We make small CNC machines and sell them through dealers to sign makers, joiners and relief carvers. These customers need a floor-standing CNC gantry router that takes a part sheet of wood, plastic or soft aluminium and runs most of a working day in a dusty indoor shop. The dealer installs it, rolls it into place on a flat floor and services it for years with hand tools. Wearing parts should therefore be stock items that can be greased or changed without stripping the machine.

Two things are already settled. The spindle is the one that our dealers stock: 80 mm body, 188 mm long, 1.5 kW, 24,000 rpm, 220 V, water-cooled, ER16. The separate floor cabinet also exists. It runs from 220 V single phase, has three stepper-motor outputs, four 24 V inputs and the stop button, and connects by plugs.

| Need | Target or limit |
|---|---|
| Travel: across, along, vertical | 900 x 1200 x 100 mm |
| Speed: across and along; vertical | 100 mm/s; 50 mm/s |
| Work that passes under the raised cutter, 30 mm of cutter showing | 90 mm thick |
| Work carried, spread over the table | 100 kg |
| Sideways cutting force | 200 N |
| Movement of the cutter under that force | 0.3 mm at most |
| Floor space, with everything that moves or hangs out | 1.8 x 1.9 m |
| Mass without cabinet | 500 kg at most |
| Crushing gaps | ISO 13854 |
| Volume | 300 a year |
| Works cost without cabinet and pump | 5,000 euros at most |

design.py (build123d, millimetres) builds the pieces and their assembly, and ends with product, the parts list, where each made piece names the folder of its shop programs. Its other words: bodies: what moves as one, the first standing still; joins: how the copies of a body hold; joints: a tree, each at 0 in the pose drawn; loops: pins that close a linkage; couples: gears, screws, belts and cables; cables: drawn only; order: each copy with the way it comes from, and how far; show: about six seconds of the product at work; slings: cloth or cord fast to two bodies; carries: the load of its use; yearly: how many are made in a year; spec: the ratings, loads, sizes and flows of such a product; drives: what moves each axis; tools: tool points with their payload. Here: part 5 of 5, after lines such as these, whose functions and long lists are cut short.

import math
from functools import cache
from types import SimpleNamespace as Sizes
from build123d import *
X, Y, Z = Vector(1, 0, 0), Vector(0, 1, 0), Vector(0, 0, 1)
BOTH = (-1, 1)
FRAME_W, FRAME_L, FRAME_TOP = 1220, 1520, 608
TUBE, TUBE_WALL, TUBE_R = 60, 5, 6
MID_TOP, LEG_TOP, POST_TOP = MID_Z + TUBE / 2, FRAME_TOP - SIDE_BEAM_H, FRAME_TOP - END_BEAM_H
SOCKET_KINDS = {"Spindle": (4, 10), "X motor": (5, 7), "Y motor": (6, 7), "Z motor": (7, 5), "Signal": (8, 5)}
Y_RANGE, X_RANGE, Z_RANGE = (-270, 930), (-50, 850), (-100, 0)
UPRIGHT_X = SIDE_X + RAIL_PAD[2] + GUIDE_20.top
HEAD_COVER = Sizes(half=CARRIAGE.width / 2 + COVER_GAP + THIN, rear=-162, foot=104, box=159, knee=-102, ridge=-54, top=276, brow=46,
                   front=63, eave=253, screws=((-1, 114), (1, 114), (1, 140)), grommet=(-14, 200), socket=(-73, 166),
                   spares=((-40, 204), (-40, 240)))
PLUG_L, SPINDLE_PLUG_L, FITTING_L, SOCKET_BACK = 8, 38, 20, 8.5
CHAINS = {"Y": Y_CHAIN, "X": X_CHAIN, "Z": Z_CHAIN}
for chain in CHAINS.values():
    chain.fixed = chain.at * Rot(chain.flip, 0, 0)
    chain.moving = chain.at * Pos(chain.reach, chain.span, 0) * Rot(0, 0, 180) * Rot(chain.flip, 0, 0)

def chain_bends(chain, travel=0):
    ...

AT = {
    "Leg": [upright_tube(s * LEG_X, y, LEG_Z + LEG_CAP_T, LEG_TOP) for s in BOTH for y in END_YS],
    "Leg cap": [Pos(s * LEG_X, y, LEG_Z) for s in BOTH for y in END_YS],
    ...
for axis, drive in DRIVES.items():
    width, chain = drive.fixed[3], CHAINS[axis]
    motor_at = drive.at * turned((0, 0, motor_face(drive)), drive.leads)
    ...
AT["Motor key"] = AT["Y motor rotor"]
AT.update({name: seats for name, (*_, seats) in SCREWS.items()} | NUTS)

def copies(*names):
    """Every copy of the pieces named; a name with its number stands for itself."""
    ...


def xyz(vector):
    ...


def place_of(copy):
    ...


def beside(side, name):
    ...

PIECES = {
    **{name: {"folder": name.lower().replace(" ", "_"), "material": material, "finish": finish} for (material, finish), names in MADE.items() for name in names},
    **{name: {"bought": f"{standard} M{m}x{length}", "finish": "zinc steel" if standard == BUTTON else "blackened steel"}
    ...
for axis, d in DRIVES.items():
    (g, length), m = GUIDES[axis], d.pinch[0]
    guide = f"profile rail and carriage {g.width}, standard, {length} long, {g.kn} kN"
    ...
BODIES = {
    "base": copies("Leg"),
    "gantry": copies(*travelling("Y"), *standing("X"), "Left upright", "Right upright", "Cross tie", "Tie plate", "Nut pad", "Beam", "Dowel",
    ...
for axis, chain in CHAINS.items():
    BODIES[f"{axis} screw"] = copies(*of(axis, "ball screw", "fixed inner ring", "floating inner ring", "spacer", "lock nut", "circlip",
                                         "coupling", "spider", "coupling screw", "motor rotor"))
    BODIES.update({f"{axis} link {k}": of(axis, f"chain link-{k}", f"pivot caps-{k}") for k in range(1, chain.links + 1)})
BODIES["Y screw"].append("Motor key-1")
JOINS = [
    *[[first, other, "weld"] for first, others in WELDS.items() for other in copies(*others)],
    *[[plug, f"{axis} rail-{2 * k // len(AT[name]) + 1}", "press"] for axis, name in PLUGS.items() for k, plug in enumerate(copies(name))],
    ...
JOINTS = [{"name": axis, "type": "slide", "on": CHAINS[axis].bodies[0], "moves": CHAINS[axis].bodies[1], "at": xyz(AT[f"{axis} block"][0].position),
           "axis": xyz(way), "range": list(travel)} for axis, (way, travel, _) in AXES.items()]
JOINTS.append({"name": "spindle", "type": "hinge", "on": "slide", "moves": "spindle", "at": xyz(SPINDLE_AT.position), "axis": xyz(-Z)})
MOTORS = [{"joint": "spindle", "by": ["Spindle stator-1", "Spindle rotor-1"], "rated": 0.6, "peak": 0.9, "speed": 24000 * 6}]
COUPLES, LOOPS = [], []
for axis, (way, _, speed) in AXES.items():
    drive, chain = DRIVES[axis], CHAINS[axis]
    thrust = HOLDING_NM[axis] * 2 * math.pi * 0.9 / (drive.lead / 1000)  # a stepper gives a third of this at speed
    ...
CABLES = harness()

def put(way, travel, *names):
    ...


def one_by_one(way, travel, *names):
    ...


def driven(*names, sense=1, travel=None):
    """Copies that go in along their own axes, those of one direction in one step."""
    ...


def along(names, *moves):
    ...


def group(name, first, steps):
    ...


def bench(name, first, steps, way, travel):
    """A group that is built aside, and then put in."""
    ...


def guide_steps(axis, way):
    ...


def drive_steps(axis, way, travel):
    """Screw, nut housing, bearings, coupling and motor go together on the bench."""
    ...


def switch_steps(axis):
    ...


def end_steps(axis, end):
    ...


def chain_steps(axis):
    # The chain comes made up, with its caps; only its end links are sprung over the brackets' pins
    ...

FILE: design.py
def upright_steps(side, name):
    """Its dowels are pressed in first, and lead it onto the beam's end."""
    pins = [pin for pin in beside(side, "Dowel") if pin not in TIE_PINS]
    return bench(name.lower(), [name], driven(pins), X * side, 120) + driven(beside(side, "Beam screw"))


TIE_PINS = [pin for pin in copies("Dowel") if place_of(pin).position.Z < LEG_TOP]
FRAME_STEPS = [
    {"put": ["Leg-1"]}, *put(Y, 20, "Side tube-1", "Side tube-2"), *put(Y, 20, "Leg-2"), *put(X, 20, "End tube"), *put(X, 20, "Leg-3", "Leg-4"),
    *put(X, 80, "Tray tube", "Side tube-3"), *put(-Z, 20, "Leg cap", "Caster plate"), *put(Z, 20, "Riser", "Post"), *put(Z, 20, "Drive pad", "Tail pad"),
    *put(Z, 20, "Left side beam", "Right side beam"), *put(Z, 60, "End beam", "Mirrored end beam"), *put(Z, 100, "Bearer"),
    *driven("Table strip", "Rail pad", "Rear panel"), *driven("Skirt tab", sense=-1, travel=TUBE),
    *put(Y, 20, "Front gusset"), *bench("front panel", ["Front panel"], driven("Apron nut"), Y, 80), *driven("Rating plate", "Rivet"),
    *[step for k in range(1, 5) for step in put(-Z, 20, *[f"Caster {part}-{k}" for part in ("top", "body", "adjuster", "foot", "wheel", "axle")])], *driven("Caster screw"),
]
HEAD_STEPS = [
    *put(Y, 40, "Carriage"), *driven("X block screw", "X web screw", "X housing screw"),
    *guide_steps("Z", Z), *driven("Z block nipple", travel=15), *drive_steps("Z", Y, 70), *driven("Z bracket screw"),
    *bench("end plate", ["End plate"], driven("Z buffer"), -Z, 30), *driven("End plate screw"),
    *bench("chain arm", ["Chain arm"], driven("Arm stud", sense=-1) + put(-Y, 20, "Z chain fixed end") + driven("Head earth washer", "Head earth lug", "Arm nut")
           + switch_steps("X") + switch_steps("Z") + end_steps("X", "moving"), -Y, 80), *driven("Arm screw"),
    *bench("slide", ["Slide"], put(-Y, 20, "Z stop"), Y, 40), *driven("Z block screw", "Z housing screw"), *put(Y, 40, "Z flag"), *driven("Z flag screw"),
    *bench("Z chain bracket", ["Z chain bracket"], end_steps("Z", "moving"), Y, 40), *driven("Z chain bracket screw"),
    *bench("spindle", ["Spindle jacket", "Spindle caps", "Spindle stator", "Spindle bearings", "Spindle rotor", "Spindle plug"],
           put(-Z, 130, "Spindle clamp") + driven("Pinch screw", "Hose fitting"), Y, 100), *driven("Clamp screw"),
]
BEAM_STEPS = [
    *guide_steps("X", X), *drive_steps("X", Y, 80), *driven("X bracket screw", "X stop", "X stop screw"),
    *driven("Beam cover", "Beam cover screw", "X flag", "X flag screw"),
    *bench("X tray", ["X tray"], put(Z, 50, "Tray tie") + driven("Tray tie screw", "Tray tie nut") + end_steps("X", "fixed"), -Y, 30),
    *driven("X tray screw"),
    *HEAD_STEPS,
    *upright_steps(-1, "Left upright"), *upright_steps(1, "Right upright"),
]
BOX_STEPS = [
    *driven("Standoff", sense=-1), *driven("Lid nut", "Cable entry"), *driven("Box grommet", "Junction board", "Board screw", travel=90),
    *driven(*[f"{kind} socket" for kind in SOCKET_KINDS], sense=-1), *driven(*[f"{kind} socket nut" for kind in SOCKET_KINDS]),
]
TRAY_STEPS = [
    *end_steps("Y", "fixed"), *driven("Hose clip", "Hose clip screw", "Hose clip nut"), *bench("connector box", ["Connector box"], BOX_STEPS, Z, 30),
    *driven("Box screw", travel=90), *driven("Box nut"), *driven("Box earth washer", "Earth bar", "Box earth screw", travel=90),
    *driven("Tray earth washer", ["Frame earth lug-1"], "Box earth nut"), *driven("Box earth lug", "Earth bar screw", travel=90),
]
ORDER = [
    *FRAME_STEPS,
    # The skirts are screwed on across the empty frame, and stay on: nothing is serviced through them.
    *[step for k, s in enumerate(BOTH, 1) for step in bench(f"skirt {k}", [f"Skirt-{k}"], driven(beside(s, "Skirt nut"), travel=10)
      + put(Y, 20, f"Skirt end-{2 * k - 1}") + put(-Y, 20, f"Skirt end-{2 * k}"), X * s, 50)
      + along(beside(s, "Skirt screw"), X * -s * 200, Z * FRAME_TOP)],
    *guide_steps("Y", Y), *driven("Rail stop", "Y buffer", "Cable clip", "Cable clip screw"),
    # The beam with both uprights is lowered by a hoist until it rests on the four blocks.
    *bench("portal", ["Beam"], BEAM_STEPS, Z, 250), *driven("Y block screw"),
    *group("cross tie", ["Cross tie"], driven("Tie plate", "Nut pad", "Grease clip", "Grease clip screw")),
    *along(["@cross tie"], Y * 200, X * 2 * UPRIGHT_X), *driven(TIE_PINS, "Tie screw", "Y grease nipple"), *driven(["Grease fitting-2"], travel=10),
    # Both bearings of the Y screw lie in their channels before the nut's housing is tightened.
    *drive_steps("Y", Y, FRAME_L + 100), *driven("Y bracket screw"), *put(-Y, 80, "Tail support"), *driven("Tail support screw", "Y housing screw"),
    *bench("Y switch", ["Y switch bracket"], switch_steps("Y"), Z, 140), *driven("Switch bracket screw"),
    *[step for copy in copies("Deck", "Plank") for step in along([copy], Z * 10, Y * (FRAME_L + 100))],
    *along(copies("Plank screw"), Z * 40, Y * (FRAME_L + 100)),
    *bench("Y chain bracket", ["Y chain bracket"], end_steps("Y", "moving"), X, 30),
    *driven("Y chain bracket screw", "Gantry earth washer", "Gantry earth lug", "Gantry earth screw"),
    *bench("Y tray", ["Y tray"], TRAY_STEPS, X, 150), *driven("Y tray screw"),
    *driven("Frame earth washer", ["Frame earth lug-2"], "Frame earth screw", "Main earth washer", "Main earth plain washer", "Main earth screw"),
    *chain_steps("Y"), *chain_steps("X"), *chain_steps("Z"), {"put": copies("Coil tie"), "in_place": "tied"},
    *bench("head cover", ["Head cover"], put(-X, 30, "Left head side") + put(X, 30, "Right head side") + driven("Head front nut", "Head grommet")
           + driven("Head side nut", "Head side screw")
           + driven("Probe socket", sense=-1) + driven("Probe socket nut", "Probe socket cap"), Z, 320), *driven("Head cover screw"),
    {"put": ["Head front-1"], "path": [[0, 4, 4], [2 * HEAD_COVER.half + 10, 0, 0]]}, *driven("Head front screw"),
    *put(Z, 80, "Box lid"), *driven("Lid screw"),
    *[step for k, s in enumerate(BOTH, 1) for step in bench(f"upright cover {k}", [f"Upright cover-{k}"],
      put(Y * -s, 30, f"Left cover flank-{k}") + put(Y * s, 30, f"Right cover flank-{k}"), X * s, 110)], *driven("Upright cover screw"),
    *put(Y, 60, "Left curtain", "Right curtain"),
    *bench("hood", ["Spindle hood"], put(Z, 20, "Hood top"), Y, 150), *driven("Hood screw"),
    *bench("rear cover", ["Rear cover"], put(-X, 20, "Rear cover end-1") + put(X, 20, "Rear cover end-2"), -Y, 50),
    *bench("front cover", ["Front cover"], one_by_one(-X, 40, "Left front cheek", "Left front corner")
           + one_by_one(X, 40, "Right front cheek", "Right front corner"), Y, 120), *driven("End cover screw", "Apron screw"),
    *one_by_one(-Z, 40, "Collet", "Collet nut", "Cutter"),
]


# ---------------------------------------------------------------- show
def show():
    start, radius, depth = Vector(230, 330, 0), 170, Vector(0, 0, -95)
    circle = [start + depth + Vector(1 - math.cos(a), math.sin(a), 0) * radius for a in [k * math.pi / 48 for k in range(1, 97)]]
    rapids = [(goal, 800, 0) for goal in (*map(Vector, zip(X_RANGE, Y_RANGE)), start)]
    route = [*rapids, (start + depth, 200, 1), *[(p, 350, 1) for p in circle], (start, 200, 1), (Vector(), 800, 0)]
    at_rest = {axis: chain_bends(chain) for axis, chain in CHAINS.items()}
    steps, here, turn = [], Vector(), 0
    for goal, speed, cutting in route:
        count = math.ceil((goal - here).length / 12)
        seconds = (goal - here).length / speed / count
        for k in range(1, count + 1):
            turn += 1500 * seconds * cutting
            move = {**dict(zip("XYZ", xyz(here + (goal - here) * (k / count)))), "spindle": round(turn)}
            for axis, chain in CHAINS.items():
                bends = zip(chain_bends(chain, move[axis]), at_rest[axis])
                move.update({f"{axis} link {n}": round(now - rest, 5) for n, (now, rest) in enumerate(bends, 1)})
            steps.append({"move": move, "seconds": round(seconds, 3), "steady": True})
        here = goal
    return steps


product = {
    "name": "Moving-gantry CNC router 900 x 1200",
    "yearly": 300,
    "pieces": PIECES,
    "bodies": BODIES,
    "joins": JOINS,
    "joints": JOINTS,
    "couples": COUPLES,
    "loops": LOOPS,
    "drives": MOTORS,
    "slings": [[curtain, "gantry", "carriage"] for curtain in copies("Left curtain", "Right curtain")],
    "tools": [{"on": "Cutter-1", "at": xyz(AT["Cutter"][0].position), "payload_kg": 0.5}],  # the heaviest cutter
    "cables": CABLES,
    "order": ORDER,
    "show": show(),
    "carries": [{"on": copies("Plank"), "newtons": 1000}],
    "spec": {
        "grams": 450000,
        "volts": 220,
        "watts": 1500,  # the spindle's rating
        "loads": [{"on": "Collet nut-1", "newtons": 200, "way": [1, 0, 0]}],  # the cutting force
        # The cooling water wets only its two hoses, their fittings and the spindle's jacket.
        "flows": [{"of": "water", "bar": 0.5, "bore": 3, **{port: xyz((fitting * Pos(0, 0, FITTING_L - 2)).position)
                                                             for port, fitting in zip(("out", "in"), AT["Hose fitting"])}}],
    },
}
